**Hand-over note: customer visit, motor for block-built cars**

The customer makes building block components. It moulds bricks, beams and axles, assembles on its own lines and sells a battery box. Its builders make remote-controlled cars and want more speed. It needs an L-shaped, high-speed gear motor with two cross-axle outputs, 100,000 a year. This is a cheap product, so cost counts on every piece.

**Performance**
- 9 V supply, or 7.4 V from a lithium pack. An outside controller reverses and pulses it.
- End output: 1,300 rpm unloaded, 0.057 N m in short runs at 12.6 W drawn, 0.14 N m stalled.
- Second output: about a third faster, turning the same way, 0.12 N m stalled.
- Cars get stuck often. A stall must not burn the motor out.
- Axles are pushed in by hand from either side, with up to 30 N, and must pass right through.

**Fit (8 mm system)**
- Axles are 4.78 mm across, with arms 1.8 mm thick. The outputs are 16 mm apart.
- Holes for 4.8 mm pins, parallel to the axles, in lugs 7.8 mm thick. They lie 16 mm to each side of the centre line, at 16, 24, 56 and 64 mm behind the end output. The last two positions repeat 32 mm higher.
- Beams 7.8 mm wide are pinned above and below these lugs, so the body has 24.2 mm between them.
- At most 95 mm long, 40 mm wide and 48 mm high. The front 50 mm goes under the car's floor and may be 18 mm high.
- At most 75 g.

**Connection**
- A lead with at least 200 mm free.
- The battery box has a 2 x 2 outlet: two studs and a bar 2 mm high with four contacts at 2.8 mm pitch, their faces 5.3 mm from its centre. The middle two feed the motor. Plugs must stack on each other.

**Use**
- Indoors, dry, on floors and carpets.

## Design

**What the car asks of the motor**

The end output needs 1,300 rpm free and 0.14 N m stalled. Small brushed motors with a fast winding run at about 16,400 rpm, so the reduction is 16,400 / 1,300 = 12.6. With five gear meshes at about 74 % overall, the motor must stall at 0.14 / (12.6 x 0.74) = 15 mN m.

The short-run load of 0.057 N m takes 6.1 mN m at the motor. That is 1.4 A, or 12.6 W at 9 V. The shaft then turns at about 9,700 rpm and gives 6.2 W, so some 6.4 W stays in the can as heat. This load is for short runs only.

**A can that fits between the beams**

The beams leave 24.2 mm. A body of 23.6 mm with 1.3 mm walls has 21 mm inside. A round can of 24.2 mm has the power but doesn't fit. The flat-sided 280 can has the same diameter and is 18.3 mm over its flats, so it goes in with its flats toward the beams.

It can't lie in the arm, where 18 mm is the limit outside the walls. It stands in the tower, 58.9 mm behind the end output and between the rear pin holes. At 30.8 mm long, on a seat 8 mm up, it leaves room for a board and a cap within 48 mm. It is bought with a 2 mm shaft that stands out 6 mm.

**Crossing 43 mm without a second storey under the motor**

The motor stands 42.9 mm from the inner output. Two reductions span only about 24 mm, so an idler must fill the gap.

One option puts the compound gear next to the motor. Its second row of teeth would then stand under the can and lift the motor by at least 2 mm. The idler would sit in the slower stage, with about 14.5 N on its teeth. With the idler first, only one level of gears lies under the motor, and the idler's teeth see 15 / 2.5 = 6 N at stall. The idler goes first.

The train is 10:39:32 teeth of module 0.5, then 11:32 of module 0.6. That gives 3.2 x 2.91 = 9.31 to the inner output.

**Two outputs that turn the same way**

Two wheels with 53 teeth of module 0.6 between them would span the 16 mm between the outputs. They would turn opposite ways, so a small 12-tooth idler stands to one side, between a 17-tooth pinion on the inner output and a 23-tooth wheel on the outer one. The outer ratio becomes 9.31 x 23 / 17 = 12.59.

The first stage, the outer output's gears and the inner output's wheel lie on three levels, 0.5 mm apart, because their wheels overlap in plan.

**The hardest-worked wheel**

At 0.057 N m the small idler takes 0.057 / 0.0069 = 8.3 N from each mesh, and together they press it on its pin with about 17 N. On a 2.5 mm pin over 3.5 mm that is 1.9 MPa at 0.2 m/s. I don't trust a plastic bore with that, so this idler is die-cast zinc, reamed and greased.

The inner output's wheel passes above it, so its pin has no upper seat. The pin has a 4 mm head pressed 4.5 mm deep into a buttressed boss. At stall about 42 N acts 2 mm above the head: 84 N mm / 1.53 mm³ = 55 MPa, or about twice that at the head's 0.15 mm fillet, which is still only about half of the 205 MPa at which stainless steel yields. A post in the housing keeps the idler down.

The other gears alternate: brass pinion, acetal idler, nylon compound gear, acetal outputs. No gear runs on its own material. The plastic teeth that mesh with the small idler carry the most, at least 0.14 / 0.0069 = 20 N over 3.5 mm of face, or about 30 MPa at the root. Acetal yields at about 65 MPa, but whether the teeth last through frequent stalls has to be tested.

**Sockets that turn in bushes**

Each output is one acetal moulding: gear teeth, two journals and a through socket. The socket is 4.8 mm across, with small ribs that close it to 4.73 mm and grip the axle. The inner output's 8.3 mm journal slides at 0.76 m/s at full speed, which would wear an ABS shell, so each output runs in two greased nylon bushes. An axle pushed in with 30 N from above bears on 8 mm² of the lower bush, 3.8 MPa.

**A housing split flat, not down the middle**

Two halves split along the centre line would cut the outputs' bearing seats in two. I split the body flat instead, 4.1 mm above the standing plane. The upper housing carries the arm, the tower, all six lugs and the upper bearing seats. A shallow cover carries the lower bushes and the gear pins.

Both are moulded in ABS. The housing needs a slide on each side for the vents and lug pockets, and one at the rear. Lips, two tongues and six 2 x 8 mm screws hold the cover. The tower's floor shuts the greased gears off from the vents.

The vents are 2.4 mm high at their narrowest, which would let carpet fluff through to the motor. A folded strip of nylon gauze therefore stands behind them, with 0.5 mm between its 0.2 mm threads. Its slots hang on the ribs that key the motor, and the legs of the cap's catches keep it down, so it needs no glue.

**Stalls and the lead**

A small FR4 board is soldered to the motor's tabs. It carries a resettable fuse that holds 1.1 A and a 100 nF capacitor across the brushes. A stall draws 3.2 A at 9 V and up to 2.6 A at 7.4 V. I expect the fuse to trip at 1.95 A cold.

The lead is a flat four-core ribbon. A jaw under the cap pinches it from 1.4 to 1.0 mm against the tower's rear wall, to keep a tug off the solder. How hard a pull it holds is still to be tested.

**A plug that stacks**

The plug is a 15.8 mm brick with two studs and a contact bar on top. Four bronze contacts pierce the ribbon's cores, which saves stripping and soldering. Their legs wipe sideways on the contacts below, so they don't lift the plug. Shell and carrier snap together.

**Assembly and service**

1. Bushes and pins go into the cover, then the gears and outputs from above, then grease.
2. The housing, with its upper bushes, comes down over them, and six screws go in from below.
3. The gauze is lowered into the tower, then the motor with pinion and board.
4. The finished plug's ribbon is soldered to the board.
5. The cap snaps in, and its foam pad presses the motor down.

To change the motor, the cap's four catches are pushed in through their windows and the ribbon is unsoldered. The gears are reached through the six screws.

**Check against the brief**

| Target | Verdict |
|---|---|
| 1,300 rpm at the end output | Missed: 1,302 by ratio, and gear drag takes more than the 2 rpm to spare. The motor must be wound faster by the loss measured, and the 12.6 W worked out again. To be tested |
| 0.14 N m stalled | 0.14 at 74 %, no margin. To be tested |
| 0.057 N m, short runs, 12.6 W | The present motor gives it by calculation, but the faster one will draw more than 12.6 W unless the gears lose less than the 26 % assumed, and 1.4 A is above the 1.1 A that the fuse is sure to hold. Missed if the gears do lose 26 % or a warm fuse trips. Power drawn and run time to be tested |
| Second output a third faster, same way | Met, 1.35 times |
| 0.12 N m stalled there | Missed, just, by calculation: 15 mN m x 9.31 x 0.83 = 0.116. The motor must stall at 15.6 mN m (15.6 x 9.31 x 0.83 = 120.5) and will then draw at least 3.3 A. To be tested |
| Stall must not burn the motor | Missed: a stall on half pulses takes about 1.3 A, which needn't trip the fuse. It must give way to a cut-out, whose current and time limits have to be worked out and tested |
| 30 N axle push, right through | Met at the bushes: 3.8 MPa, where damp nylon yields at about 40; the cover's screws are to be tested |
| Grid, axle and pin holes | Met: outputs 16 mm apart, sockets 4.8 mm with 1.85 mm slots; 4.8 to 4.9 mm holes in 7.8 mm lugs, 16 mm to each side, at 16, 24, 56 and 64 mm, the last two again 32 mm up; body 23.6 mm wide in 24.2 |
| 95 x 40 x 48 mm | Met: 85.4 x 39.4 x 44.2 with the cap's play |
| Front 50 mm under 18 mm | Met: 16.1 with the outputs' end float |
| 75 g | Met by estimate: the pieces add up to about 66 g |
| 200 mm of free lead | Met, about 250 mm |
| 9 V or 7.4 V | Met; speed falls to about 1,070 rpm at 7.4 V |
| Outlet and stacking | Met in size: 2 mm bar, contacts at 2.8 mm pitch with faces 5.3 mm out; contact force to be tested |
| Low cost | Not costed; pieces, moulds and assembly must be priced at 100,000 a year before release |

The brief asks for no lasting load, so the first of these weak spots can stand once a cut-out guards it; the second must change and the last two must be tested:
- Only about 0.025 N m can be held for good.
- A warm fuse may trip near 1.3 A, below the 1.4 A of the short-run load. A larger one that holds 1.4 A warm would be sure to trip only at about 3.7 A cold, more than a stall draws. The board needs an electronic cut-out instead, which lets a start and a short run pass but opens on any longer draw above what the motor can hold for good, since a stall on half pulses takes only about 1.3 A (2.6 / 2), less than this load. How hot the motor gets by then, also in stall after stall, has to be tested.
- The gauze that keeps carpet fluff from the motor leaves only about half of the vents' area open, (0.5 / 0.7)² = 0.51. Cooling behind it has to be tested.
- The small idler's pin is held at one end only, in plastic. At stall the edge of its seat takes 42 / (4 x 4.5) + 6 x 189 / (4 x 4.5²) = 16 MPa. ABS yields at about 40 MPa but creeps below that, so the pin's lean after many stalls has to be measured.

The model that follows doesn't yet have the new motor or the cut-out. It can't be released until both are settled, the cost is worked out and everything marked above for testing has passed.

design.py (build123d, millimetres) builds the pieces and their assembly, and ends with product, the parts list, where each made piece names the folder of its shop programs. Its other words: bodies: what moves as one, the first standing still; joins: how the copies of a body hold; joints: a tree, each at 0 in the pose drawn; couples: gears, screws, belts and cables; cables: drawn only; order: each copy with the way it comes from, and how far; show: about six seconds of the product at work; yearly: how many are made in a year; spec: the ratings, loads, sizes and flows of such a product; drives: what moves each axis. Part 1 of 2:

FILE: design.py
"""L-shaped high-speed gear motor for building block models.

x runs along the arm from the outer output to the tower, z up the tower. Housing, cover, cap and
gears are drawn at their working heights, so that one list of levels serves them all.
"""
import math

from build123d import *


# Standard faces of the 8 mm block system: beam, pin hole, cross axle, stud
GRID = 8
BEAM = 7.8
BEAM_R = 3.7
PIN_HOLE_D, PIN_HOLE_DRAFT = 4.9, 0.45  # at the mouth; its draft leaves 4.8
PIN_CBORE_D = 6.2
PIN_CBORE_DEPTH = 0.8
AXLE_D = 4.8  # at the socket's waist; the axle itself is 4.78 x 1.8
AXLE_SLOT = 1.85
STUD_D = 4.8
STUD_H = 1.8

# Mouldings in general
WALL = 1.3
DRAFT = 0.6
LEAD_IN = 0.3
GAP = 0.1
EDGE_BREAK = 0.2
BARB_LAND = 0.3
LATCH_PLAY = 0.15

# Gear train, each gear as (module, teeth, profile shift, thinning for backlash)
PINION = (0.5, 10, 0.4, 0)
LARGE_IDLER = (0.5, 39, -0.4, 0.12)
COMPOUND_WHEEL = (0.5, 32, 0.15, 0)
COMPOUND_PINION = (0.6, 11, 0.35, 0.04)
INNER_WHEEL = (0.6, 32, -0.15, 0.06)
INNER_PINION = (0.6, 17, 0.3, 0.04)
SMALL_IDLER = (0.6, 12, 0.25, 0.03)
OUTER_WHEEL = (0.6, 23, 0.15, 0.04)
PRESSURE_ANGLE = 20
LOW_LEVEL = (2.7, 5.4)  # the levels lie 0.5 apart, as their wheels overlap in plan
MID_LEVEL = (5.9, 9.4)
TOP_LEVEL = (9.9, 12.8)
WEB, WEB_FILLET, HUB_FILLET = 1.3, 0.4, 0.15
RIM = 1.2  # under the roots of the teeth
END_FLOAT = 0.15  # at each end of a gear
TIP_ROOM = 0.3


def involute(angle):
    return math.tan(angle) - angle


def centres(a, b):
    """Working centre distance of two shifted gears."""
    alpha = working = math.radians(PRESSURE_ANGLE)
    wanted = involute(alpha) + 2 * math.tan(alpha) * (a[2] + b[2]) / (a[1] + b[1])
    for _ in range(6):
        working -= (involute(working) - wanted) / math.tan(working) ** 2
    return round(a[0] * (a[1] + b[1]) / 2 * math.cos(alpha) / math.cos(working), 2)


# Axes
OUTER_AT = (0, 0)
INNER_AT = (2 * GRID, 0)
COMPOUND_AT = (INNER_AT[0] + centres(INNER_WHEEL, COMPOUND_PINION), 0)
LARGE_IDLER_AT = (COMPOUND_AT[0] + centres(COMPOUND_WHEEL, LARGE_IDLER), 0)
MOTOR_AT = (LARGE_IDLER_AT[0] + centres(LARGE_IDLER, PINION), 0)
TO_OUTER, TO_INNER = centres(SMALL_IDLER, OUTER_WHEEL), centres(SMALL_IDLER, INNER_PINION)
SMALL_IDLER_X = (TO_OUTER**2 - TO_INNER**2 + INNER_AT[0] ** 2) / (2 * INNER_AT[0])
SMALL_IDLER_AT = (SMALL_IDLER_X, math.sqrt(TO_OUTER**2 - SMALL_IDLER_X**2))

# Outputs
ARM_H = 2 * GRID
HUB_D = 8.3
HUB_FOOT = 0.2
HUB_TOP = ARM_H - HUB_FOOT
HUB_RECESS_DEPTH = 0.6  # round the outer socket
HUB_COLLAR_Z = (15.5, 15.9)  # the inner socket stands in a raised collar
SOCKET_LEAD_IN, SOCKET_MOUTH_D = 0.8, 4.2
SOCKET_CORNER_R, SOCKET_DRAFT = 0.4, 0.2
GRIP_D, GRIP_RIB_R, GRIP_RIB_L = 4.73, 0.4, 3  # four ribs pinch the axle's arms by 0.05 and hold it with about 6 N
GRIP_LEVELS = (GRID / 2, ARM_H - GRID / 2)  # for an axle from either side
JOURNAL_D = 6.7  # lower end
SHOULDER_D, SHOULDER_Z = 7.6, 2.45
THRUST_D, THRUST_Z = 10, 11.4
JOURNAL_PLAY = 0.2
OUTER_CROSS_TURN = 40
INNER_CROSS_TURN = 290

# Bushes of the outputs: centred by crush ribs, keyed, and shut in between a shoulder of the shell and one of the hub
BUSH_FIT = 0.2
CRUSH_RIBS, CRUSH_RIB_R, CRUSH = 6, 0.5, 0.04
UPPER_BUSH_D, UPPER_BUSH_Z = 10.3, (THRUST_Z + END_FLOAT, 14.5)
BUSH_KEY_X, BUSH_KEY_W, BUSH_KEY_TOP = 5.25, 4, 13  # the key's flat face takes the gate, clear of the inner output's teeth
BUSH_BOSS_D, BUSH_BOSS_Z = 12.3, 11.7
BUSH_LIP_D = 9.2
LOWER_BUSH_D, LOWER_BUSH_Z = 8.7, (GAP, SHOULDER_Z - END_FLOAT)
BUSH_FLANGE_D, BUSH_FLANGE_FLATS, BUSH_FLANGE_Z = 10.4, 9.4, 1.5

# Gear pins, knurled where they are pressed into the cover
PIN_D = 2
PIN_PRESS = 0.03
PIN_SEAT_D = 2.1  # the upper ends, in the housing
PIN_PLAY = 0.2
PIN_LEAD_IN = 0.15
PIN_BOSS_D, BLISTER_D = 4.6, 4.4
PIN_FOOT_Z = 0.9
SHORT_PIN_L, LONG_PIN_L = 6.9, 13.2
SHORT_KNURL, PIN_KNURL = (0.3, 1.3), (0.4, 2.4)  # from the foot
LARGE_IDLER_HUB = (2.5, 6.3)  # its bore spans its teeth
LARGE_IDLER_DISH = 0.3  # in the floor under its rim
COMPOUND_HUB = (3.8, 12.7)
PINION_SPAN = (2.3, 5.7)
PINION_BORE = 1.98

# The small idler lies under the inner output's wheel. Its pin stands on a long head that is pressed
# into the cover, and a post of the housing keeps the idler down
HEADED_PIN_D, HEADED_PIN_L, IDLER_PLAY = 2.5, 8.6, 0.1
PIN_HEAD_D, PIN_HEAD_H, HEAD_KNURL = 4, MID_LEVEL[0] - END_FLOAT - PIN_FOOT_Z, (0.5, 4.3)
IDLER_BOSS_D, IDLER_BOSS_TOP, IDLER_BUTTRESS_W = 6.8, 5.4, 4.4
KEEPER_D, KEEPER_OUT = 1.4, 2.2  # out from the idler's axis, away from the inner output
KEEPER_AT = tuple(i + (i - c) * KEEPER_OUT / TO_INNER for i, c in zip(SMALL_IDLER_AT, INNER_AT))

# Arm
HALF_W = 11.8
NOSE_X, NOSE_HALF, NOSE_END_X, NOSE_R = -11.4, 7.5, -3, 1.5
REAR_X = 74
SEAM_Z = (ARM_H - BEAM) / 2
BOTTOM_Z = 0.9
DECK_Z = ARM_H - BOTTOM_Z
EDGE, COVER_EDGE = 1, 1.3
PAD_D, PAD_H = 15, 0.3
RING_D = 11.8
OCTAGON_R, OCTAGON_DEPTH = 4.75, 0.8
PLATEAU_R = 9.1
VAULT_RISE = 0.7
RIB_X, RIB_PITCH, RIB_W, RIB_H = 27.7, 4.8, 1.4, (0.45, 0.3, 0.3)
SPINE_FOOT_Z = 14.5
SPINE = [(24, 3, 15), (45, 4.4, 15.8)]  # x, half width, top
APRON_X, APRON_EDGE_X = 41, 44.4
SPINE_DIMPLE_X, SPINE_DIMPLE_D, SPINE_DIMPLE_Z = 33.7, 1.8, 15.1
SEAM_GROOVE = 0.2
RAIL_X, RAIL_Y = (30.7, 49.3), 13  # from lug to lug
TONGUE_X, TONGUE_L, TONGUE_T, TONGUE_TOP = 40, 16, 1.1, 10.6  # behind the rails
CEILING_Z = 13.2
NOSE_CEILING_END_X = 9
ROOM_FLANK_Y, ROOM_FLANK_X = 8.6, -2.6  # where the inside of the nose's slanted wall starts and ends
CEILING_END = [(46.5, HALF_W - WALL), (46.5, 8.8), (44.1, 6.2)]  # round the tower's foot

# Lugs
LUG_Y = 2 * GRID
FRONT_LUG_X = 2.5 * GRID
REAR_LUG_X = 7.5 * GRID
TOP_Z = SEAM_Z + 4 * GRID + BEAM
FLANK = 53
FLANK_BLEND_R = 7
BARREL_R = 3.6
BARREL_GAP = 1.2
POCKET_Z = (1.4, 6.1)  # from the closed face of a lug
FRONT_POCKET_X, REAR_POCKET_X = (9, 30.4), (49.6, 71)
RAMP_Y, TONGUE_RAMP_Y = 16.5, 18.8
LUG_EDGE_Y = LUG_Y + BEAM_R
LUG_CORNER = GRID / 2 + BEAM_R * math.tan(math.radians(FLANK / 2))
LUG_FOOT = LUG_CORNER + (LUG_EDGE_Y - HALF_W) / math.tan(math.radians(FLANK))
SIDE_END_X = REAR_LUG_X + LUG_FOOT
REAR_HALF = HALF_W - (REAR_X - SIDE_END_X) * math.tan(math.radians(FLANK))

# Tower
TOWER_X, TOWER_HALF, TOWER_SIDE_X, TOWER_CROWN = 44.3, 6.2, 49.5, 0.1
TOWER_BLEND_R = 2.5
FLANGE_HALF, FLANGE_BLEND_R = 8.9, 1.2
FLANGE_CORNER_X = 54.5
VENT_Z, VENT_PITCH, VENT_ROWS, VENT_H, VENT_BEVEL = 16.8, 4.75, 3, 3.6, 0.6
VENT_CORNER_R = 0.8
FRONT_VENT_END_X = 55.9
SIDE_VENT_X = (57.4, 67.4)
VENT_SPINE_HALF = 0.9
SCOOP_HALF, SCOOP_DEPTH, SCOOP_RIB = 6.2, 1, 1.1
SCOOPS_Z = [(6.4, 10.5), (11.6, 15.5), (33.8, 38.3), (39.4, 41.8)]
GROOVES_Z, GROOVE_HALF, GROOVE_DEPTH = [(5.4, 6.4), (31.9, 32.9)], 7, 0.5
DIMPLE_D, DIMPLE_DEPTH, DIMPLE_FROM_REAR, DIMPLES = 1.5, 0.5, 1.8, 5
TOWER_ROOM = [(45.6, 5.7), (50.1, HALF_W - WALL), (70.2, HALF_W - WALL), (72, 8.2)]
MOTOR_Z = 8
MOTOR_FLOOR_Z = MOTOR_Z - WALL
KEY_RIB_W, KEY_RIB_D, KEY_RIB_TOP, SHORT_KEY_RIB_X = 1, 2, 32, 64.9

# Cap
CAP = [(45.6, 5.7), (50.7, 11.2), (70.2, 11.2), (72.6, 8.3)]
CAP_TOP, CAP_SEAT_Z, CAP_UNDER_Z = 44, 43, 42.2
CAP_EDGE, CAP_SEAM = 0.2, 0.6
CAP_GATE_W, GATE_RELIEF_W, GATE_ROOM = 2, 3, 0.5  # the cap is gated on its front edge, and the seat is relieved for the vestige
CAP_POCKET_DEPTH = 0.8
CAP_EYE_D, CAP_RING_D = 7.9, 10.3
CAP_FRONT_POCKET = dict(tip=(50.7, 7.2), crest=47.1, spoke=(52.9, 4.7), ring=(54.6, 0.9))
CAP_SIDE_POCKET = dict(front=(51.7, 8.3), crest=(54.8, 9.2), knee=(58, 9.5), rear=(67.4, 9.5), rear_spoke=(64.5, 6.5), rear_ring=(60.5, 4.2), front_ring=(57.3, 4.2), front_spoke=(54, 6))
CAP_REAR_POCKET = dict(tip=(69.8, 9.6), step=(71, 4.5), spoke=(66, 5.9), ring=(63.1, 1.2))
CAP_WINDOW_X = (64.9, 69.2)
CAP_BAR_X = (70, 71.3)
CAP_BAR_BEVEL = 0.55
CABLE_WAY_W = 6
CABLE_RAMP = ((CAP_BAR_X[1], 41.2), (73.1, CAP_SEAT_Z))  # x and z of its foot and its crest
JAW_X, JAW_Z, JAW_TIP_T = 71, 40.4, 0.9  # it pinches the ribbon to 1.0 against the rear wall, however high the cap sits
JAW_CHEEK_X, JAW_CHEEK_T = 67, 1
CAP_SPIGOT_D, CAP_SPIGOT_Z = (10.1, 8.3), 40  # round the motor's rear bearing
MOTOR_PAD_D, MOTOR_PAD_T = 7.6, 2.5  # squeezed by a third
SNAPS_X, SNAP_W, SNAP_BARB = (54, 68.5), 3, 0.5  # the rear pair stands beside the jaw
SNAP_T = (1.1, 0.95, 0.75)  # at root, catch and tip: bent in, a leg clears the board and the motor's end cap
SNAP_WINDOW_W, SNAP_WINDOW_Z = 3.4, (34.5, 36)  # under the upper lugs

# Gauze behind the vents: its slots hang on the motor's key ribs, and the cap's legs keep it down
GAUZE_T, GAUZE_PLAY = 0.4, 0.3  # the play clears the draft of the tower's room
GAUZE_Z = (VENT_Z + GAP, SNAP_WINDOW_Z[0])
GAUZE_END_X = 69.4

# Cover and its screws
SCREW_D, SCREW_L, SCREW_HEAD_D, SCREW_HEAD_H = 2, 8, 3.8, 1.66
SCREW_POINT_L, SCREW_CROWN_D, SCREW_RIM_H = 1.6, 2.6, 0.96
SCREW_CROSS, SCREW_CROSS_DEPTH = (2, 0.5), 1
SCREW_SEAT_Z = 2.7
SCREW_PILOT_D, SCREW_CLEAR_D, SCREW_CBORE_D = 1.7, 2.3, 4.2
SCREW_BOSS_R, COVER_BOSS_R = 2, 3.1
NOSE_SCREW, MID_SCREW, REAR_SCREW = (-8.2, 5.7), (36.85, 8.4), (70.4, 8.4)
SCREW_HOLE_TOP = SCREW_SEAT_Z + SCREW_L + 0.8
SCREW_HOLES = [((x, side * y), top) for (x, y), top in ((NOSE_SCREW, DECK_Z - WALL), (MID_SCREW, CEILING_Z), (REAR_SCREW, SCREW_HOLE_TOP)) for side in (-1, 1)]
SCREWS_AT = [at for at, _ in SCREW_HOLES]
FLOOR_Z = BOTTOM_Z + WALL
REAR_SLOPE, REAR_LAND, TRAY_END_X = 2, 0.3, 71.5
CROSS_RIB_W = 1.2
LIP_T, LIP_H = 1, 1.3
SIDE_LIPS = [(14.5, 33), (60, 12)]  # x, length; they stiffen the tray too
NOSE_LIP_L = 4

# Brushed motor: the stock 280 can with flats, ordered with a fast winding and a shaft of 6 in place of 10
CAN_D, CAN_FLATS, CAN_L, END_CAP_L = 24.2, 18.3, 30.8, 6
CAN_CORNER_R, END_CAP_STEP = 0.9, 0.5
MOTOR_BOSS_D, MOTOR_BOSS_H, REAR_BOSS_H = 8, 2, 1.7
SHAFT_D, SHAFT_L, MOTOR_BORE, MOTOR_BORE_L = 2, 6, 2.04, 3
TAB_X, TAB_W, TAB_T, TAB_H = 8, 2.4, 0.4, 2.2  # the stock end cap has its tabs toward the round ends; they are clipped from 3.5 after soldering
MOTOR_END_Z = MOTOR_Z + CAN_L

# Terminal board, about the motor's axis
BOARD_L, BOARD_W, BOARD_T, BOARD_R = 19.6, 16.2, 0.8, 1.5
BOARD_HOLE_D = 8.4
TABS_AT = [(-TAB_X, 0), (TAB_X, 0)]
TAB_SLOT = (3, 0.8)
CORE_PAD_X, CORE_LAP = 6, 0.2  # a core ends this far past its pad's middle
SPARE_PAD = (5.3, 3.3)  # the outer cores are splayed, so that the track to the fuse passes the rear tab

# Ribbon: 9 V, C1, C2, ground
CORE_D = 1.4
RIBBON_SQUEEZE = 0.35
CORES = [(k - 1.5) * CORE_D for k in range(4)]
CORE_PADS = [(SPARE_PAD[0], -SPARE_PAD[1]), (CORE_PAD_X, CORES[1]), (CORE_PAD_X, CORES[2]), SPARE_PAD]

# Stacking plug, a 2 x 2 brick of the block system; the ribbon enters at -x
PLUG_W, PLUG_H, PLUG_WALL, PLUG_ROOF = 15.8, 6.4, 1.55, 1  # the walls grip a pair of studs by 0.1
PLUG_WINDOW_X, PLUG_WINDOW_L, PLUG_WINDOW_Z = 3.3, 3, (3.3, 4.8)
BAR_X, BAR_H = 0.2, 2
CARRIER_Z, CARRIER_PLAY = (2.2, 3.6), 0.05
CARRIER_END = PLUG_W / 2 - PLUG_WALL - CARRIER_Z[1] * math.tan(math.radians(DRAFT))  # it bears on the shell's end wall
CARRIER_HALF = CARRIER_END - CARRIER_PLAY
CARRIER_RAIL, PLUG_BARB = 1.1, 0.25  # the barbs spread each wall by 0.2
PLUG_CATCH_Z = PLUG_WINDOW_Z[0] + GAP
CLUTCH_RIB_X, CLUTCH_RIB_Z = (-1.66, -0.4), 0.9  # presses the studs below against the end wall
PLUG_CORE_Z = CARRIER_Z[1] + CORE_D / 2
PLUG_NOTCH_Z = CARRIER_Z[1] + CORE_D - GAP
LOOP_X, LOOP_RIB_T, LOOP_RIB_Z = -3.9, 1, 3.3  # a rib of the roof folds the ribbon into a slot in the carrier
LOOP_SLOT = LOOP_RIB_T + 2 * (CORE_D - RIBBON_SQUEEZE)
CORE_SLOT, FAN_L, FAN_W = CORE_D, 1.4, 0.5  # the outer slots open toward the ribbon

# Plug contact: a fork that pierces its core, a bridge over the bar, and a spring leg
CONTACT_T, CONTACT_R, CONTACT_PITCH = 0.35, 0.7, 2 * CORE_D
CONTACT_W, CONTACT_TOE_W, CONTACT_TAPER_Z = 1.5, 1.3, (2.2, 4)
CONTACT_FACE_X, CONTACT_LEAN = 5.3, 3  # the face of the contact below pushes the leg out by 0.65, with 1.5 N
CONTACT_TOE_Z, CONTACT_TIP_Z, CONTACT_FLARE = 0.8, 0.2, 45
FORK_X, FORK_W, FORK_Z = 2.9, 1.9, (2.9, 7.2)
FORK_SLOT, FORK_SLOT_TOP, FORK_MOUTH_W, FORK_MOUTH_H = 0.45, 5.1, 1.1, 0.6  # for a stranded conductor of 0.6
FORK_BARB_W, FORK_BARB_Z, FORK_GROOVE_W = 2.08, (5.2, 5.8), 2
CHANNEL_X, CHANNEL_W = 4.2, 1.8  # in which the leg moves; its width at the top
CONTACTS_Y = [(k - 1.5) * CONTACT_PITCH for k in range(4)]
PLUG_PLACE = Location((132.5, 60.6, 9.95), (36, 58, 15))

UP = (Align.CENTER, Align.CENTER, Align.MIN)
DOWN = (Align.CENTER, Align.CENTER, Align.MAX)


def both_sides(half):
    """A closed outline, anticlockwise, from its +y half given front to rear."""
    return [(x, -y) for x, y in half] + [(x, y) for x, y in reversed(half) if y]


def level(z):
    return Plane.XY.offset(z)


def side_plane(y):
    """Upright plane y out on the near side; it faces outward."""
    return Plane.XZ.offset(y)


def rod(at, d, z0, z1, taper=0):
    """Round boss or hole from z0 to z1, d across at z0."""
    with BuildPart() as round_body:
        with BuildSketch(level(z0)), Locations(at):
            Circle(d / 2)
        extrude(amount=z1 - z0, taper=taper)
    return round_body.part


def lead_in(at, d, z, way, size=LEAD_IN):
    """Chamfer at the mouth of a hole that runs up (way 1) or down (way -1) from z."""
    return rod(at, d + 2 * size, z, z + way * size, taper=45)


def rectangle(x0, x1, y0, y1):
    return [(x0, y0), (x1, y0), (x1, y1), (x0, y1)]


ARM_PLAN = both_sides([(NOSE_X, NOSE_HALF), (NOSE_END_X, HALF_W), (SIDE_END_X, HALF_W), (REAR_X, REAR_HALF)])
TOWER_PLAN = both_sides([(TOWER_X - TOWER_CROWN, 0), (TOWER_X, TOWER_HALF), (TOWER_SIDE_X, HALF_W), (SIDE_END_X, HALF_W), (REAR_X, REAR_HALF)])
INSIDE_W = HALF_W - WALL
INSIDE_NOSE_X = NOSE_X + WALL


def blended(corners, blends=()):
    """A plan whose corners are rounded where blends says so, each as (x, radius)."""
    with BuildSketch() as plan:
        Polygon(*corners, align=None)
        for x, radius in blends:
            fillet([v for v in plan.vertices() if abs(v.X - x) < 0.01], radius)
    return plan.sketch


def tower_plan():
    return blended(TOWER_PLAN, [(TOWER_SIDE_X, TOWER_BLEND_R)])


# ---------------------------------------------------------------- upper housing


def lug_pair(outline, x, body_plan, pocket_x, blends=()):
    """Twin-hole lugs on both sides of the body, closed face on z = 0. On the other face the
    counterbores run out sideways, as a slide forms them."""
    holes = [(x - GRID / 2, -LUG_Y), (x + GRID / 2, -LUG_Y)]
    floor = BEAM - PIN_CBORE_DEPTH
    with BuildPart() as pocket:
        with BuildSketch(side_plane(TOWER_HALF)):
            Polygon(*rectangle(*pocket_x, *POCKET_Z), align=None)
        extrude(amount=LUG_EDGE_Y, taper=-DRAFT)
        with BuildSketch():  # what the pocket leaves standing: the body and two barrels
            add(body_plan)
            with Locations(*holes):
                Circle(BARREL_R)
                Polygon((-BARREL_R, 0), (BARREL_R, 0), (BARREL_R + GAP, LUG_Y - INSIDE_W), (-BARREL_R - GAP, LUG_Y - INSIDE_W), align=None)
            with Locations((x, -HALF_W)):
                Rectangle(GRID, BARREL_GAP)
                Trapezoid(BARREL_GAP + 2 * GAP, GRID, 90 - DRAFT, align=(Align.CENTER, Align.MAX), mode=Mode.SUBTRACT)
        extrude(amount=BEAM, mode=Mode.SUBTRACT)
    with BuildPart() as relief:
        with BuildSketch(level(floor)), Locations(*holes):
            SlotCenterPoint((0, -BEAM_R), (0, 0), PIN_CBORE_D)
        extrude(amount=PIN_CBORE_DEPTH)
        for x0, x1, y in ((x - LUG_FOOT - GRID, holes[0][0], RAMP_Y), (holes[0][0], holes[1][0], TONGUE_RAMP_Y), (holes[1][0], x + LUG_FOOT, RAMP_Y)):
            with BuildSketch(Plane.YZ.offset(x0)):
                Polygon((-y, BEAM), (-LUG_EDGE_Y - 1, BEAM), (-LUG_EDGE_Y - 1, floor), (-y - PIN_CBORE_DEPTH, floor), align=None)
            extrude(amount=x1 - x0)
    with BuildPart() as bores:
        for at in holes:
            add(rod(at, PIN_HOLE_D, PIN_CBORE_DEPTH, floor, taper=PIN_HOLE_DRAFT))
            add(rod(at, PIN_CBORE_D, 0, PIN_CBORE_DEPTH, taper=2 * DRAFT))
            add(lead_in(at, PIN_HOLE_D, PIN_CBORE_DEPTH, 1))
    with BuildPart() as lugs:
        with BuildSketch() as plan:
            add(blended(both_sides(outline), blends))
            fillet([v for v in plan.vertices() if abs(v.Y) > LUG_Y], BEAM_R)
        extrude(amount=BEAM)
        for cutter in (pocket.part, relief.part, bores.part):
            add(cutter, mode=Mode.SUBTRACT)
            mirror(cutter, Plane.XZ, mode=Mode.SUBTRACT)
    return lugs.part


def lug_outline(x):
    return [(x - LUG_FOOT, HALF_W), (x - LUG_CORNER, LUG_EDGE_Y), (x + LUG_CORNER, LUG_EDGE_Y), (x + LUG_FOOT, HALF_W)]


def arch(x, half, foot, crown, base=None):
    """Section across the arm at x, with a round top."""
    with BuildSketch(Plane.YZ.offset(x)) as section:
        with BuildLine():
            ThreePointArc((-half, foot), (0, crown), (half, foot))
            Polyline((half, foot), *([(half, base), (-half, base)] if base else []), (-half, foot))
        make_face()
    return section.sketch


def arm_skin():
    """The arm from the seam up: chamfered deck, vault with ribs and spine, pad and rings, side rails."""
    eaves = DECK_Z - EDGE
    with BuildPart() as over_vault:
        with BuildSketch(level(eaves)):
            with BuildLine():
                ThreePointArc((APRON_EDGE_X, -HALF_W), (APRON_X, 0), (APRON_EDGE_X, HALF_W))
                Polyline((APRON_EDGE_X, HALF_W), (INNER_AT[0], HALF_W), (INNER_AT[0], -HALF_W), (APRON_EDGE_X, -HALF_W))
            make_face()
            with Locations(INNER_AT):
                Circle(PLATEAU_R, mode=Mode.SUBTRACT)
        extrude(amount=2 * EDGE)
    with BuildPart() as arm:
        with BuildSketch(level(SEAM_Z)):
            Polygon(*ARM_PLAN, align=None)
        extrude(amount=DECK_Z - SEAM_Z)
        draft(arm.faces().sort_by(Axis.X)[0], level(SEAM_Z), DRAFT)
        fillet(arm.faces().sort_by(Axis.X)[0].edges().sort_by(Axis.Y)[::3], NOSE_R)
        chamfer(arm.edges().group_by(Axis.Z)[-1], EDGE)
        add(over_vault.part, mode=Mode.SUBTRACT)
        extrude(arch(INNER_AT[0], HALF_W, eaves, eaves + VAULT_RISE), amount=TOWER_SIDE_X - INNER_AT[0])
        for k, high in enumerate(RIB_H):
            extrude(arch(RIB_X + k * RIB_PITCH, HALF_W, eaves + RIB_H[-1], eaves + VAULT_RISE + high, eaves), amount=RIB_W / 2, both=True)
        loft([arch(x, half, SPINE_FOOT_Z, top) for x, half, top in SPINE])
        with BuildSketch(level(DECK_Z)):
            SlotCenterPoint((INNER_AT[0] / 2, 0), INNER_AT, PAD_D)
        extrude(amount=PAD_H)
        for at in (OUTER_AT, INNER_AT):
            add(rod(at, RING_D, DECK_Z, ARM_H))
        add(rod((SPINE_DIMPLE_X, 0), SPINE_DIMPLE_D, SPINE_DIMPLE_Z, ARM_H, taper=-15), mode=Mode.SUBTRACT)
        with BuildSketch(level(SEAM_Z)):
            Polygon(*rectangle(*RAIL_X, -RAIL_Y, RAIL_Y), align=None)
        extrude(amount=BEAM)
    return arm.part


def vent_row():
    """One row of vents on the near side, sill on z = 0. The front one runs round the corner."""
    front = (TOWER_X - 1, FRONT_VENT_END_X)
    with BuildPart() as bar:  # the tower's wall, bevelled toward the opening from both sides
        for z, way in ((0, 1), (VENT_H, -1)):
            with BuildSketch(level(z)):
                add(tower_plan())
            extrude(amount=way * VENT_BEVEL, taper=45)
    with BuildPart() as row:
        with BuildSketch(side_plane(VENT_SPINE_HALF)):
            Polygon(*rectangle(front[0], TOWER_SIDE_X + TOWER_BLEND_R, 0, VENT_H), align=None)
        extrude(amount=HALF_W)
        add(bar.part, mode=Mode.SUBTRACT)
        for x0, x1 in (front, SIDE_VENT_X):
            middle = ((x0 + x1) / 2, VENT_H / 2)
            with BuildSketch(side_plane(HALF_W)), Locations(middle):
                RectangleRounded(x1 - x0, VENT_H, VENT_CORNER_R)
            extrude(amount=-VENT_BEVEL, taper=45)
            with BuildSketch(side_plane(HALF_W)), Locations(middle):
                RectangleRounded(x1 - x0 - 2 * VENT_BEVEL, VENT_H - 2 * VENT_BEVEL, VENT_CORNER_R - VENT_BEVEL)
            extrude(amount=-2 * WALL)
    return row.part


def tower_skin():
    """The tower's outside: vents, scoops and grooves in the rear face, dimples beside it."""
    row = vent_row()
    slope = math.radians(FLANK)
    with BuildPart() as tower:
        with BuildSketch(level(MOTOR_FLOOR_Z)):
            add(tower_plan())
        extrude(amount=TOP_Z - MOTOR_FLOOR_Z)
        with Locations(*[(0, 0, VENT_Z + k * VENT_PITCH) for k in range(VENT_ROWS)]):
            add(row, mode=Mode.SUBTRACT)
            add(row.mirror(Plane.XZ), mode=Mode.SUBTRACT)
    with BuildPart() as marks:
        for z0, z1 in SCOOPS_Z:
            with BuildSketch(level(z0)):
                with BuildLine():
                    ThreePointArc((REAR_X, -SCOOP_HALF), (REAR_X - SCOOP_DEPTH, 0), (REAR_X, SCOOP_HALF))
                    Line((REAR_X, SCOOP_HALF), (REAR_X, -SCOOP_HALF))
                make_face()
                with Locations((REAR_X, 0)):
                    Rectangle(4 * SCOOP_DEPTH, SCOOP_RIB, mode=Mode.SUBTRACT)
            extrude(amount=z1 - z0)
        for z0, z1 in GROOVES_Z:
            with BuildSketch(Plane.YZ.offset(REAR_X)):
                Polygon(*rectangle(-GROOVE_HALF, GROOVE_HALF, z0, z1), align=None)
            extrude(amount=-GROOVE_DEPTH)
        for side in (-1, 1):
            x, y = REAR_X - DIMPLE_FROM_REAR * math.cos(slope), REAR_HALF + DIMPLE_FROM_REAR * math.sin(slope)
            inward = (-math.sin(slope), -side * math.cos(slope), 0)
            with Locations(*[Plane((x, side * y, GRID * (k + 1)), z_dir=inward) for k in range(DIMPLES)]):
                Cone(DIMPLE_D / 2, DIMPLE_D / 2 - DIMPLE_DEPTH, DIMPLE_DEPTH, align=UP)
    return tower.part, marks.part


def gear_room():
    """The room under the deck, open below; blocks stand in it for the screws."""
    nose_x, nose_y = NOSE_SCREW[0] + SCREW_BOSS_R, NOSE_SCREW[1] - SCREW_BOSS_R
    nose = [(INSIDE_NOSE_X, nose_y), (nose_x, nose_y), (nose_x, ROOM_FLANK_Y), (ROOM_FLANK_X, INSIDE_W)]
    rear_x, rear_y = REAR_SCREW[0] - SCREW_BOSS_R, REAR_SCREW[1] - SCREW_BOSS_R
    ends = [
        (MOTOR_FLOOR_Z, [(rear_x, INSIDE_W), (rear_x, rear_y), (TOWER_ROOM[-1][0], rear_y)]),  # under the motor
        (CEILING_Z, CEILING_END),
        (DECK_Z - WALL, [(NOSE_CEILING_END_X, INSIDE_W)]),
    ]
    with BuildPart() as room:
        for top, end in ends:
            with BuildSketch(level(SEAM_Z)) as plan:
                Polygon(*both_sides(nose + end), align=None)
                fillet([v for v in plan.vertices() if (round(v.X, 2), round(abs(v.Y), 2)) in [(round(x, 2), round(y, 2)) for x, y in (nose[1], (rear_x, rear_y))]], SCREW_BOSS_R - GAP)
            extrude(amount=top - SEAM_Z, taper=DRAFT)
        for side in (-1, 1):
            with BuildSketch(level(SEAM_Z)), Locations((MID_SCREW[0], side * (MID_SCREW[1] + SCREW_BOSS_R))):
                RectangleRounded(2 * SCREW_BOSS_R, 4 * SCREW_BOSS_R, SCREW_BOSS_R - GAP)
            extrude(amount=CEILING_Z - SEAM_Z, taper=-DRAFT, mode=Mode.SUBTRACT)
            with BuildSketch(level(SEAM_Z)):  # pocket for the cover's tongue
                Polygon(*rectangle(TONGUE_X - TONGUE_L / 2, TONGUE_X + TONGUE_L / 2, *sorted((side * (INSIDE_W - 2 * GAP), side * (RAIL_Y - WALL)))), align=None)
            extrude(amount=TONGUE_TOP - SEAM_Z, taper=DRAFT)
    return room.part


def motor_room():
    """The room in the tower, open above, with the cap's seat and its bevelled seam."""
    with BuildPart() as room:
        with BuildSketch(level(CAP_SEAT_Z)):
            Polygon(*both_sides(TOWER_ROOM), align=None)
        extrude(amount=MOTOR_Z - CAP_SEAT_Z, taper=DRAFT)
        with BuildSketch(level(CAP_SEAT_Z)):
            Polygon(*both_sides(CAP), align=None)
            offset(amount=GAP, kind=Kind.INTERSECTION)
        extrude(amount=TOP_Z - CAP_SEAT_Z)
        with BuildSketch(level(TOP_Z)):
            Polygon(*both_sides(CAP), align=None)
            offset(amount=GAP + CAP_SEAM, kind=Kind.INTERSECTION)
        extrude(amount=-CAP_SEAM, taper=45)
        with BuildSketch(level(CAP_SEAT_Z)), Locations((CAP[0][0], 0)):  # relief for the cap's gate, at the foot of the seam
            Rectangle(2 * GATE_ROOM, GATE_RELIEF_W)
        extrude(amount=TOP_Z - CAP_SEAT_Z, taper=-DRAFT)
    return room.part


def make_upper_housing():
    """Arm, tower and all six lugs in one moulding."""
    tower, marks = tower_skin()
    front = lug_outline(FRONT_LUG_X)
    front_lugs = lug_pair([(front[0][0] - FLANK_BLEND_R, HALF_W)] + front, FRONT_LUG_X, blended(ARM_PLAN), FRONT_POCKET_X, [(front[0][0], FLANK_BLEND_R)])
    rear_lugs = lug_pair(lug_outline(REAR_LUG_X), REAR_LUG_X, blended(ARM_PLAN), REAR_POCKET_X)
    flange = [(TOWER_X, TOWER_HALF), (TOWER_X + GAP / 2, FLANGE_HALF), (FLANGE_CORNER_X, LUG_EDGE_Y)] + lug_outline(REAR_LUG_X)[2:]
    top_lugs = lug_pair(flange, REAR_LUG_X, tower_plan(), (TOWER_X - 1, REAR_POCKET_X[1]), [(flange[1][0], FLANGE_BLEND_R)])
    with BuildPart() as housing:
        add(arm_skin())
        add(tower)
        with Locations((0, 0, SEAM_Z)):
            add(front_lugs)
            add(rear_lugs)
        mirror(top_lugs, level(TOP_Z / 2))
        add(marks, mode=Mode.SUBTRACT)
        add(gear_room(), mode=Mode.SUBTRACT)
        add(motor_room(), mode=Mode.SUBTRACT)

        # windows for the cap's barbs
        for side in (-1, 1):
            with BuildSketch(side_plane(side * HALF_W)), Locations(*[(x, sum(SNAP_WINDOW_Z) / 2) for x in SNAPS_X]):
                Rectangle(SNAP_WINDOW_W, SNAP_WINDOW_Z[1] - SNAP_WINDOW_Z[0])
            extrude(amount=-side * 2 * WALL, mode=Mode.SUBTRACT)

        # the ribbon's notch, sloping out through the rear wall
        with BuildSketch(Plane.XZ):
            Polygon(*CABLE_RAMP, (REAR_X, CAP_SEAT_Z), (REAR_X, TOP_Z), (CAP_BAR_X[1], TOP_Z), align=None)
        extrude(amount=CABLE_WAY_W / 2, both=True, mode=Mode.SUBTRACT)

        # seats and keyways of the upper bushes
        for at, ceiling in ((OUTER_AT, DECK_Z - WALL), (INNER_AT, CEILING_Z)):
            add(rod(at, BUSH_BOSS_D, BUSH_BOSS_Z, ceiling, taper=-DRAFT))
            add(rod(at, UPPER_BUSH_D + BUSH_FIT, BUSH_BOSS_Z, UPPER_BUSH_Z[1]), mode=Mode.SUBTRACT)
            add(lead_in(at, UPPER_BUSH_D + BUSH_FIT, BUSH_BOSS_Z, 1), mode=Mode.SUBTRACT)
            add(rod(at, BUSH_LIP_D, UPPER_BUSH_Z[1], ARM_H - OCTAGON_DEPTH), mode=Mode.SUBTRACT)
            with Locations((*at, BUSH_BOSS_Z)):
                Box(BUSH_BOSS_D / 2 + GAP, BUSH_KEY_W + 2 * GAP, CEILING_Z - BUSH_BOSS_Z, align=(Align.MIN, Align.CENTER, Align.MIN), mode=Mode.SUBTRACT)

        # octagonal openings round the hubs
        with BuildSketch(level(ARM_H)), Locations(OUTER_AT, INNER_AT):
            RegularPolygon(OCTAGON_R, 8)
        extrude(amount=-OCTAGON_DEPTH, mode=Mode.SUBTRACT)

        # upper seats of the two plain pins
        for at, mouth, root, end in ((COMPOUND_AT, COMPOUND_HUB[1] + END_FLOAT, CEILING_Z, PIN_FOOT_Z + LONG_PIN_L + 2 * GAP), (LARGE_IDLER_AT, LARGE_IDLER_HUB[1] + END_FLOAT, MOTOR_FLOOR_Z, MOTOR_Z)):
            add(rod(at, PIN_BOSS_D, mouth, root))
            add(rod(at, PIN_SEAT_D, mouth, end), mode=Mode.SUBTRACT)
            add(lead_in(at, PIN_SEAT_D, mouth, 1), mode=Mode.SUBTRACT)

        # post over the small idler
        add(rod(KEEPER_AT, KEEPER_D, MID_LEVEL[1] + END_FLOAT, DECK_Z - EDGE, taper=-DRAFT))

        # motor seat: a bore for its nose, ribs behind the vents' posts that key its flats, and a rib at each round end
        add(rod(MOTOR_AT, MOTOR_BOSS_D + GAP, MOTOR_FLOOR_Z, MOTOR_Z), mode=Mode.SUBTRACT)
        add(lead_in(MOTOR_AT, MOTOR_BOSS_D + GAP, MOTOR_Z, -1), mode=Mode.SUBTRACT)
        flat = CAN_FLATS / 2 + GAP
        for side in (-1, 1):
            for x, top in (((FRONT_VENT_END_X + SIDE_VENT_X[0]) / 2, KEY_RIB_TOP), (SHORT_KEY_RIB_X, VENT_Z)):
                with BuildSketch(level(MOTOR_Z)), Locations((x, side * (flat + KEY_RIB_D / 2))):
                    Rectangle(KEY_RIB_W + 2 * (top - MOTOR_Z) * math.tan(math.radians(DRAFT)), KEY_RIB_D)
                extrude(amount=top - MOTOR_Z, taper=DRAFT)
            with BuildSketch(level(MOTOR_Z)), Locations((MOTOR_AT[0] + side * (CAN_D + GAP + KEY_RIB_D) / 2, 0)):
                Rectangle(KEY_RIB_D, KEY_RIB_W + 2 * (KEY_RIB_TOP - MOTOR_Z) * math.tan(math.radians(DRAFT)))
            extrude(amount=KEY_RIB_TOP - MOTOR_Z, taper=DRAFT)

        # screw bosses
        for at in SCREWS_AT[-2:]:
            add(rod(at, 2 * SCREW_BOSS_R, MOTOR_Z, SCREW_HOLE_TOP + 1, taper=DRAFT))
        for at, top in SCREW_HOLES:
            add(rod(at, SCREW_PILOT_D, SEAM_Z, top, taper=DRAFT), mode=Mode.SUBTRACT)
            add(lead_in(at, SCREW_PILOT_D, SEAM_Z, 1), mode=Mode.SUBTRACT)
    return housing.part


# ---------------------------------------------------------------- lower cover


def make_lower_cover():
    """Tray with the seats of the lower bushes and the pins, and a tongue that rises behind each side rail."""
    with BuildPart() as cover:
        with BuildSketch(level(BOTTOM_Z)) as plan:
            Polygon(*ARM_PLAN, align=None)
            fillet(plan.vertices().group_by(Axis.X)[0], NOSE_R)
        extrude(amount=SEAM_Z - BOTTOM_Z)
        chamfer(cover.edges().group_by(Axis.Z)[0], COVER_EDGE)
        chamfer(cover.edges().group_by(Axis.Z)[-1], SEAM_GROOVE)
        with BuildSketch(Plane.XZ):  # the rear end slopes in
            Polygon((REAR_X - REAR_SLOPE, BOTTOM_Z), (REAR_X, BOTTOM_Z), (REAR_X, SEAM_Z - REAR_LAND), align=None)
        extrude(amount=HALF_W, both=True, mode=Mode.SUBTRACT)

        # pad and rings as on top, and blisters under the motor's shaft and the pins
        with BuildSketch(level(BOTTOM_Z)):
            SlotCenterPoint((INNER_AT[0] / 2, 0), INNER_AT, PAD_D)
        extrude(amount=-PAD_H)
        for at in (OUTER_AT, INNER_AT, MOTOR_AT):
            add(rod(at, RING_D, 0, BOTTOM_Z))
        for at, across in ((LARGE_IDLER_AT, BLISTER_D), (COMPOUND_AT, BLISTER_D), (SMALL_IDLER_AT, IDLER_BOSS_D)):
            add(rod(at, across, 0, BOTTOM_Z))

        # the tray's room
        with BuildSketch(level(FLOOR_Z)):
            Polygon(*ARM_PLAN, align=None)
            offset(amount=-WALL, kind=Kind.INTERSECTION)
            Polygon(*rectangle(TRAY_END_X, REAR_X, -HALF_W, HALF_W), align=None, mode=Mode.SUBTRACT)
            with Locations(*SCREWS_AT):
                Circle(COVER_BOSS_R, mode=Mode.SUBTRACT)
            for at, gear in ((COMPOUND_AT, COMPOUND_WHEEL), (LARGE_IDLER_AT, LARGE_IDLER)):
                with Locations(at):
                    Circle(tip_r(gear) + TIP_ROOM)
        extrude(amount=SEAM_Z - FLOOR_Z, mode=Mode.SUBTRACT)
        add(rod(MOTOR_AT, RING_D - 2 * WALL, WALL, FLOOR_Z), mode=Mode.SUBTRACT)
        add(rod(LARGE_IDLER_AT, 2 * (tip_r(LARGE_IDLER) + TIP_ROOM), FLOOR_Z - LARGE_IDLER_DISH, FLOOR_Z), mode=Mode.SUBTRACT)

        # tongues
        with BuildSketch(level(SEAM_Z)), Locations(*[(TONGUE_X, side * (INSIDE_W + TONGUE_T / 2)) for side in (-1, 1)]):
            Rectangle(TONGUE_L - 4 * GAP, TONGUE_T)
        extrude(amount=TONGUE_TOP - 2 * GAP - SEAM_Z, taper=DRAFT)
        chamfer(cover.edges().group_by(Axis.Z)[-1], LEAD_IN)

        # lips that locate it in the housing
        lips = [(x, side * (INSIDE_W - GAP - LIP_T / 2), length, LIP_T, 0, side) for x, length in SIDE_LIPS for side in (-1, 1)]
        for x, y, length, wide, out_x, out_y in lips + [(INSIDE_NOSE_X + GAP + LIP_T / 2, 0, LIP_T, NOSE_LIP_L, -1, 0)]:
            with Locations((x, y, FLOOR_Z)):
                Box(length, wide, SEAM_Z + LIP_H - FLOOR_Z, align=UP)
            with Locations((x + out_x * LIP_T / 2, y + out_y * LIP_T / 2, FLOOR_Z)):
                Box(length, wide, SEAM_Z - FLOOR_Z, align=UP)
        chamfer([e for e in cover.edges() if abs(e.center().Z - SEAM_Z - LIP_H) < 0.01], LEAD_IN)

        # seats of the lower bushes
        for at in (OUTER_AT, INNER_AT):
            add(rod(at, LOWER_BUSH_D + BUSH_FIT, 0, BUSH_FLANGE_Z), mode=Mode.SUBTRACT)
        with BuildSketch(level(BUSH_FLANGE_Z)), Locations(OUTER_AT, INNER_AT):
            add(bush_flange(GAP))
        extrude(amount=FLOOR_Z - BUSH_FLANGE_Z, mode=Mode.SUBTRACT)

        # pin bosses; the small idler's stands in a rib from wall to wall, with a buttress on its loaded side
        with BuildSketch(level(FLOOR_Z)):
            with Locations((SMALL_IDLER_X, 0)):
                Rectangle(CROSS_RIB_W, 2 * (INSIDE_W - LIP_T))
            with Locations(SMALL_IDLER_AT):
                Rectangle(IDLER_BUTTRESS_W, INSIDE_W - LIP_T - SMALL_IDLER_AT[1], align=(Align.CENTER, Align.MIN))
        extrude(amount=LIP_H - LEAD_IN + SEAM_Z - FLOOR_Z, taper=DRAFT)
        for at, boss_d, top, pin_d in (
            (LARGE_IDLER_AT, PIN_BOSS_D, LARGE_IDLER_HUB[0] - END_FLOAT, PIN_D),
            (COMPOUND_AT, PIN_BOSS_D, COMPOUND_HUB[0] - END_FLOAT, PIN_D),
            (SMALL_IDLER_AT, IDLER_BOSS_D, IDLER_BOSS_TOP, PIN_HEAD_D),
        ):
            add(rod(at, boss_d, top, FLOOR_Z - LARGE_IDLER_DISH, taper=-DRAFT))
            add(rod(at, pin_d - PIN_PRESS, PIN_FOOT_Z, top), mode=Mode.SUBTRACT)
            add(lead_in(at, pin_d - PIN_PRESS, top, -1, PIN_LEAD_IN), mode=Mode.SUBTRACT)

        # screw holes
        for at in SCREWS_AT:
            add(rod(at, SCREW_CLEAR_D, SCREW_SEAT_Z, SEAM_Z), mode=Mode.SUBTRACT)
            add(rod(at, SCREW_CBORE_D, 0, SCREW_SEAT_Z), mode=Mode.SUBTRACT)
    return cover.part


# ---------------------------------------------------------------- tower cap


def cap_pockets():
    """Four fields between the ring and its spokes, and the eye in the middle."""
    front, side, rear = CAP_FRONT_POCKET, CAP_SIDE_POCKET, CAP_REAR_POCKET
    with BuildSketch(level(CAP_TOP)) as pockets:
        with BuildLine():
            ThreePointArc(front["tip"], (front["crest"], 0), (front["tip"][0], -front["tip"][1]))
            spoke = ThreePointArc(front["tip"], front["spoke"], front["ring"])
            mirror(spoke, Plane.XZ)
            Line(front["ring"], (front["ring"][0], -front["ring"][1]))
        make_face()
        with BuildLine():
            Polyline(rear["tip"], rear["step"], (CAP_BAR_X[0], rear["step"][1]), (CAP_BAR_X[0], 0))
            ThreePointArc(rear["tip"], rear["spoke"], rear["ring"])
            Line(rear["ring"], (rear["ring"][0], 0))
            mirror(about=Plane.XZ)
        make_face()
        with BuildLine():
            ThreePointArc(side["front"], side["crest"], side["knee"])
            Line(side["knee"], side["rear"])
            ThreePointArc(side["rear"], side["rear_spoke"], side["rear_ring"])
            Line(side["rear_ring"], side["front_ring"])
            ThreePointArc(side["front_ring"], side["front_spoke"], side["front"])
        mirror(make_face(), Plane.XZ)
        with Locations(MOTOR_AT):
            Circle(CAP_RING_D / 2, mode=Mode.SUBTRACT)
            Circle(CAP_EYE_D / 2)
    return pockets.sketch

def make_tower_cap():
    """Inset lid: it holds the motor down through a foam pad, and anchors the ribbon with the jaw under its bar."""
    leg_y = INSIDE_W - 2 * GAP
    catch, tip = SNAP_WINDOW_Z[1] - LATCH_PLAY, SNAP_WINDOW_Z[0] + GAP
    with BuildPart() as cap:
        with BuildSketch(level(CAP_SEAT_Z)):
            Polygon(*both_sides(CAP), align=None)
        extrude(amount=CAP_TOP - CAP_SEAT_Z)
        chamfer(cap.edges().group_by(Axis.Z)[-1], CAP_EDGE)
        with BuildSketch(level(CAP_UNDER_Z)):  # spigot
            Polygon(*both_sides(TOWER_ROOM), align=None)
            offset(amount=leg_y - INSIDE_W, kind=Kind.INTERSECTION)
        extrude(amount=CAP_SEAT_Z - CAP_UNDER_Z)
        extrude(cap_pockets(), amount=-CAP_POCKET_DEPTH, dir=(0, 0, 1), mode=Mode.SUBTRACT)

        # window, and the ribbon's way out under the bar
        with BuildSketch(Plane.XZ):
            Polygon(*rectangle(*CAP_WINDOW_X, CAP_UNDER_Z, CAP_TOP), align=None)
            Polygon((CAP_BAR_X[1] - CAP_BAR_BEVEL, CAP_UNDER_Z), (REAR_X, CAP_UNDER_Z), (REAR_X, CAP_TOP), (CAP_BAR_X[1], CAP_TOP), (CAP_BAR_X[1], CAP_UNDER_Z + CAP_BAR_BEVEL), align=None)
        extrude(amount=CABLE_WAY_W / 2, both=True, mode=Mode.SUBTRACT)

        # jaw: the ribbon turns round its tip and rises between it and the rear wall; cheeks brace it
        jaw = [(JAW_X - JAW_TIP_T, JAW_Z), (JAW_X, JAW_Z), (JAW_X, CAP_UNDER_Z + CAP_BAR_BEVEL)]
        with BuildSketch(Plane.XZ):
            Polygon(*jaw, (CAP_WINDOW_X[1], CAP_UNDER_Z + CAP_BAR_BEVEL), (CAP_WINDOW_X[1], CAP_UNDER_Z), align=None)
        extrude(amount=CABLE_WAY_W / 2, both=True)
        for side in (-1, 1):
            with BuildSketch(side_plane(side * CABLE_WAY_W / 2)):
                Polygon(*jaw, (JAW_CHEEK_X, CAP_UNDER_Z), align=None)
            extrude(amount=side * JAW_CHEEK_T)

        # spigot that takes the motor's rear bearing and the pad
        add(rod(MOTOR_AT, CAP_SPIGOT_D[0], CAP_SPIGOT_Z, CAP_UNDER_Z))
        add(rod(MOTOR_AT, CAP_SPIGOT_D[1], CAP_SPIGOT_Z, CAP_UNDER_Z), mode=Mode.SUBTRACT)
        add(lead_in(MOTOR_AT, CAP_SPIGOT_D[1], CAP_SPIGOT_Z, 1), mode=Mode.SUBTRACT)

        # snap legs
        inner = [(leg_y - thick, z) for thick, z in zip(SNAP_T, (CAP_UNDER_Z, catch, tip))]
        for x in SNAPS_X:
            with BuildSketch(Plane.YZ.offset(x)):
                Polygon(*inner, (leg_y, tip), (leg_y + GAP + SNAP_BARB, catch - BARB_LAND), (leg_y + GAP + SNAP_BARB, catch), (leg_y, catch), (leg_y, CAP_UNDER_Z), align=None)
                mirror(about=Plane.YZ)
            extrude(amount=SNAP_W / 2, both=True)
    return cap.part


def make_motor_pad():
    """Self-adhesive disc of firm EPDM foam, drawn at its free thickness."""
    with BuildPart() as pad:
        Cylinder(MOTOR_PAD_D / 2, MOTOR_PAD_T, align=UP)
    return pad.part


def make_vent_gauze():
    """Strip of woven nylon, cut and creased hot; drawn as a plain sheet."""
    foot, top = GAUZE_Z
    slot = SIDE_VENT_X[0] - FRONT_VENT_END_X
    with BuildPart() as gauze:
        for inset, mode in ((GAUZE_PLAY, Mode.ADD), (GAUZE_PLAY + GAUZE_T, Mode.SUBTRACT)):
            with BuildSketch(level(foot)):
                Polygon(*both_sides(TOWER_ROOM), align=None)
                offset(amount=-inset, kind=Kind.INTERSECTION)
            extrude(amount=top - foot, mode=mode)
        with BuildSketch(level(foot)):  # open at the rear
            Polygon(*rectangle(GAUZE_END_X, REAR_X, -HALF_W, HALF_W), align=None)
        extrude(amount=top - foot, mode=Mode.SUBTRACT)
        with BuildSketch(level(foot)):  # slots for the front rib and the two long side ribs
            Polygon(*rectangle(TOWER_X, TOWER_SIDE_X, -slot / 2, slot / 2), align=None)
            Polygon(*rectangle(FRONT_VENT_END_X, SIDE_VENT_X[0], -HALF_W, HALF_W), align=None)
        extrude(amount=KEY_RIB_TOP - foot, mode=Mode.SUBTRACT)
    return gauze.part


# ---------------------------------------------------------------- gears


def root_r(gear):
    module, teeth, shift, _ = gear
    return module * (teeth / 2 - 1.25 + shift)


def tip_r(gear):
    module, teeth, shift, _ = gear
    return module * (teeth / 2 + 1 + shift)


def toothed(gear, z, inset=0):
    """Outline of an involute spur gear at height z, with a tooth on +x; inset draws it in for draft."""
    module, teeth, shift, thinning = gear
    alpha = math.radians(PRESSURE_ANGLE)
    pitch, root, tip = module * teeth / 2, root_r(gear) - inset, tip_r(gear) - inset
    base = pitch * math.cos(alpha)
    thick = module * (math.pi / 2 + 2 * shift * math.tan(alpha)) - thinning - 2 * inset / math.cos(alpha)
    foot = root + module / 4  # the mate's tips stay above the round root
    start = max(base, foot)

    def point(r, side, k):
        roll = math.acos(min(base / r, 1))
        turn = 2 * math.pi * k / teeth + side * (thick / (2 * pitch) + involute(alpha) - involute(roll))
        return r * math.cos(turn), r * math.sin(turn)

    with BuildSketch(level(z)) as outline:
        with BuildLine():
            for k in range(teeth):
                for side in (-1, 1):
                    Spline(*[point(start + (tip - start) * f, side, k) for f in (0, 0.15, 0.5, 1)])
                    if start > foot:
                        Line(point(foot, side, k), point(start, side, k))
                RadiusArc(point(tip, -1, k), point(tip, 1, k), -tip)
                ThreePointArc(point(foot, 1, k), point(root, 0, k + 0.5), point(foot, -1, k + 1))
        make_face()
    return outline.sketch


def meshed(gear, at, mate, mate_at, mate_turn):
    """The angle at which a gear's teeth lie in the gaps of its mate."""
    line = math.degrees(math.atan2(at[1] - mate_at[1], at[0] - mate_at[0]))
    return line + 180 - (180 - (line - mate_turn) * mate[1]) / gear[1]


def nearest_tooth(turn, gear, wanted):
    pitch = 360 / gear[1]
    return turn + pitch * round((wanted - turn) / pitch)


def coring(inner, outer, mouth, floor, hub_r=WEB_FILLET):
    """Ring groove between hub and rim that leaves the web."""
    with BuildPart() as groove:
        with BuildSketch(Plane.XZ) as section:
            Polygon(*rectangle(inner, outer, *sorted((mouth, floor))), align=None)
            fillet(section.vertices().sort_by_distance((outer, floor))[0], WEB_FILLET)
            fillet(section.vertices().sort_by_distance((inner, floor))[0], hub_r)
        revolve(axis=Axis.Z)
    return groove.part


def pin_wheel(gear, hub):
    """Wheel of the low level: rim, web on top, and a hub that stands on its boss."""
    with BuildPart() as wheel:
        extrude(toothed(gear, LOW_LEVEL[0]), amount=LOW_LEVEL[1] - LOW_LEVEL[0])
        add(rod((0, 0), PIN_BOSS_D, *LOW_LEVEL), mode=Mode.SUBTRACT)
        add(rod((0, 0), PIN_BOSS_D, *hub))
        add(coring(PIN_BOSS_D / 2, root_r(gear) - RIM, LOW_LEVEL[0], LOW_LEVEL[1] - WEB, HUB_FILLET), mode=Mode.SUBTRACT)
    return wheel.part


def pin_bore(span):
    with BuildPart() as bore:
        add(rod((0, 0), PIN_D + PIN_PLAY, *span))
        add(lead_in((0, 0), PIN_D + PIN_PLAY, span[0], 1, PIN_LEAD_IN))
    return bore.part


def make_large_idler():
    with BuildPart() as gear:
        add(pin_wheel(LARGE_IDLER, LARGE_IDLER_HUB))
        add(pin_bore(LARGE_IDLER_HUB), mode=Mode.SUBTRACT)
    return gear.part


def make_compound_gear():
    with BuildPart() as gear:
        add(pin_wheel(COMPOUND_WHEEL, COMPOUND_HUB))
        extrude(toothed(COMPOUND_PINION, LOW_LEVEL[1]), amount=COMPOUND_HUB[1] - LOW_LEVEL[1])
        add(pin_bore(COMPOUND_HUB), mode=Mode.SUBTRACT)
    return gear.part


def make_small_idler():
    """Die-cast zinc, reamed and greased: it takes two meshes at the full output force, too much for a plastic bore."""
    bore = HEADED_PIN_D + IDLER_PLAY
    with BuildPart() as gear:
        inset = (MID_LEVEL[1] - MID_LEVEL[0]) * math.tan(math.radians(DRAFT))
        loft([toothed(SMALL_IDLER, MID_LEVEL[0]), toothed(SMALL_IDLER, MID_LEVEL[1], inset)], ruled=True)
        add(rod((0, 0), bore, *MID_LEVEL), mode=Mode.SUBTRACT)
        add(lead_in((0, 0), bore, MID_LEVEL[0], 1, PIN_LEAD_IN), mode=Mode.SUBTRACT)
    return gear.part


def make_pinion():
    """Its teeth are chamfered at the end that slides into mesh."""
    length = PINION_SPAN[1] - PINION_SPAN[0]
    with BuildPart() as pinion:
        extrude(toothed(PINION, 0), amount=length)
        add(rod((0, 0), 2 * (tip_r(PINION) - LEAD_IN), 0, length, taper=-45), mode=Mode.INTERSECT)
        add(rod((0, 0), PINION_BORE, 0, length), mode=Mode.SUBTRACT)
        add(lead_in((0, 0), PINION_BORE, length, -1), mode=Mode.SUBTRACT)
    return pinion.part


def output_hub(top):
    """Both journals of an output, with the shoulder that stands on the lower bush."""
    with BuildPart() as hub:
        add(rod((0, 0), JOURNAL_D, HUB_FOOT, SHOULDER_Z))
        add(rod((0, 0), SHOULDER_D, SHOULDER_Z, MID_LEVEL[0], taper=-DRAFT))
        add(rod((0, 0), HUB_D, MID_LEVEL[0], top))
        chamfer(hub.edges().group_by(Axis.Z)[0], LEAD_IN)
        fillet(hub.edges().group_by(Axis.Z)[-1], LEAD_IN)
    return hub.part


def axle_socket(mouth):
    """Socket for the block system's cross axle, right through, with a lead-in at each end and ribs that grip."""
    with BuildPart() as rib:
        with BuildSketch(Plane.XZ):
            with BuildLine():
                ThreePointArc((0, -GRIP_RIB_L / 2), (GRIP_RIB_R, 0), (0, GRIP_RIB_L / 2))
                Line((0, GRIP_RIB_L / 2), (0, -GRIP_RIB_L / 2))
            make_face()
        revolve(axis=Axis.Z)
    with BuildPart() as socket:
        with BuildSketch(level(ARM_H / 2)) as cross:
            Rectangle(AXLE_D + 1, AXLE_SLOT)
            Rectangle(AXLE_SLOT, AXLE_D + 1)
            fillet([v for v in cross.vertices() if math.hypot(v.X, v.Y) < AXLE_SLOT], SOCKET_CORNER_R)
            Circle(AXLE_D / 2, mode=Mode.INTERSECT)
        extrude(amount=ARM_H / 2, both=True, taper=-SOCKET_DRAFT)
        with Locations(*[(0, 0, z) for z in GRIP_LEVELS]), PolarLocations(GRIP_D / 2 + GRIP_RIB_R, 4):
            add(rib.part, mode=Mode.SUBTRACT)
        add(rod((0, 0), SOCKET_MOUTH_D, mouth, mouth - SOCKET_LEAD_IN, taper=45))
        add(rod((0, 0), SOCKET_MOUTH_D, HUB_FOOT, HUB_FOOT + SOCKET_LEAD_IN, taper=45))
    return socket.part


def make_inner_output():
    """Red hub with the last wheel of the reduction and the pinion that drives the outer output."""
    with BuildPart() as output:
        add(output_hub(HUB_COLLAR_Z[0]))
        add(rod((0, 0), PIN_CBORE_D, *HUB_COLLAR_Z))
        inset = (TOP_LEVEL[0] - MID_LEVEL[0]) * math.tan(math.radians(DRAFT))
        loft([toothed(INNER_PINION, MID_LEVEL[0], inset), toothed(INNER_PINION, TOP_LEVEL[0])], ruled=True)
        extrude(toothed(INNER_WHEEL, TOP_LEVEL[0]), amount=TOP_LEVEL[1] - TOP_LEVEL[0])
        add(coring(HUB_D / 2, root_r(INNER_WHEEL) - RIM, TOP_LEVEL[1], TOP_LEVEL[0] + WEB, HUB_FILLET), mode=Mode.SUBTRACT)
        add(rod((0, 0), THRUST_D, TOP_LEVEL[0], THRUST_Z))
        add(axle_socket(HUB_COLLAR_Z[1]), mode=Mode.SUBTRACT)
    return output.part
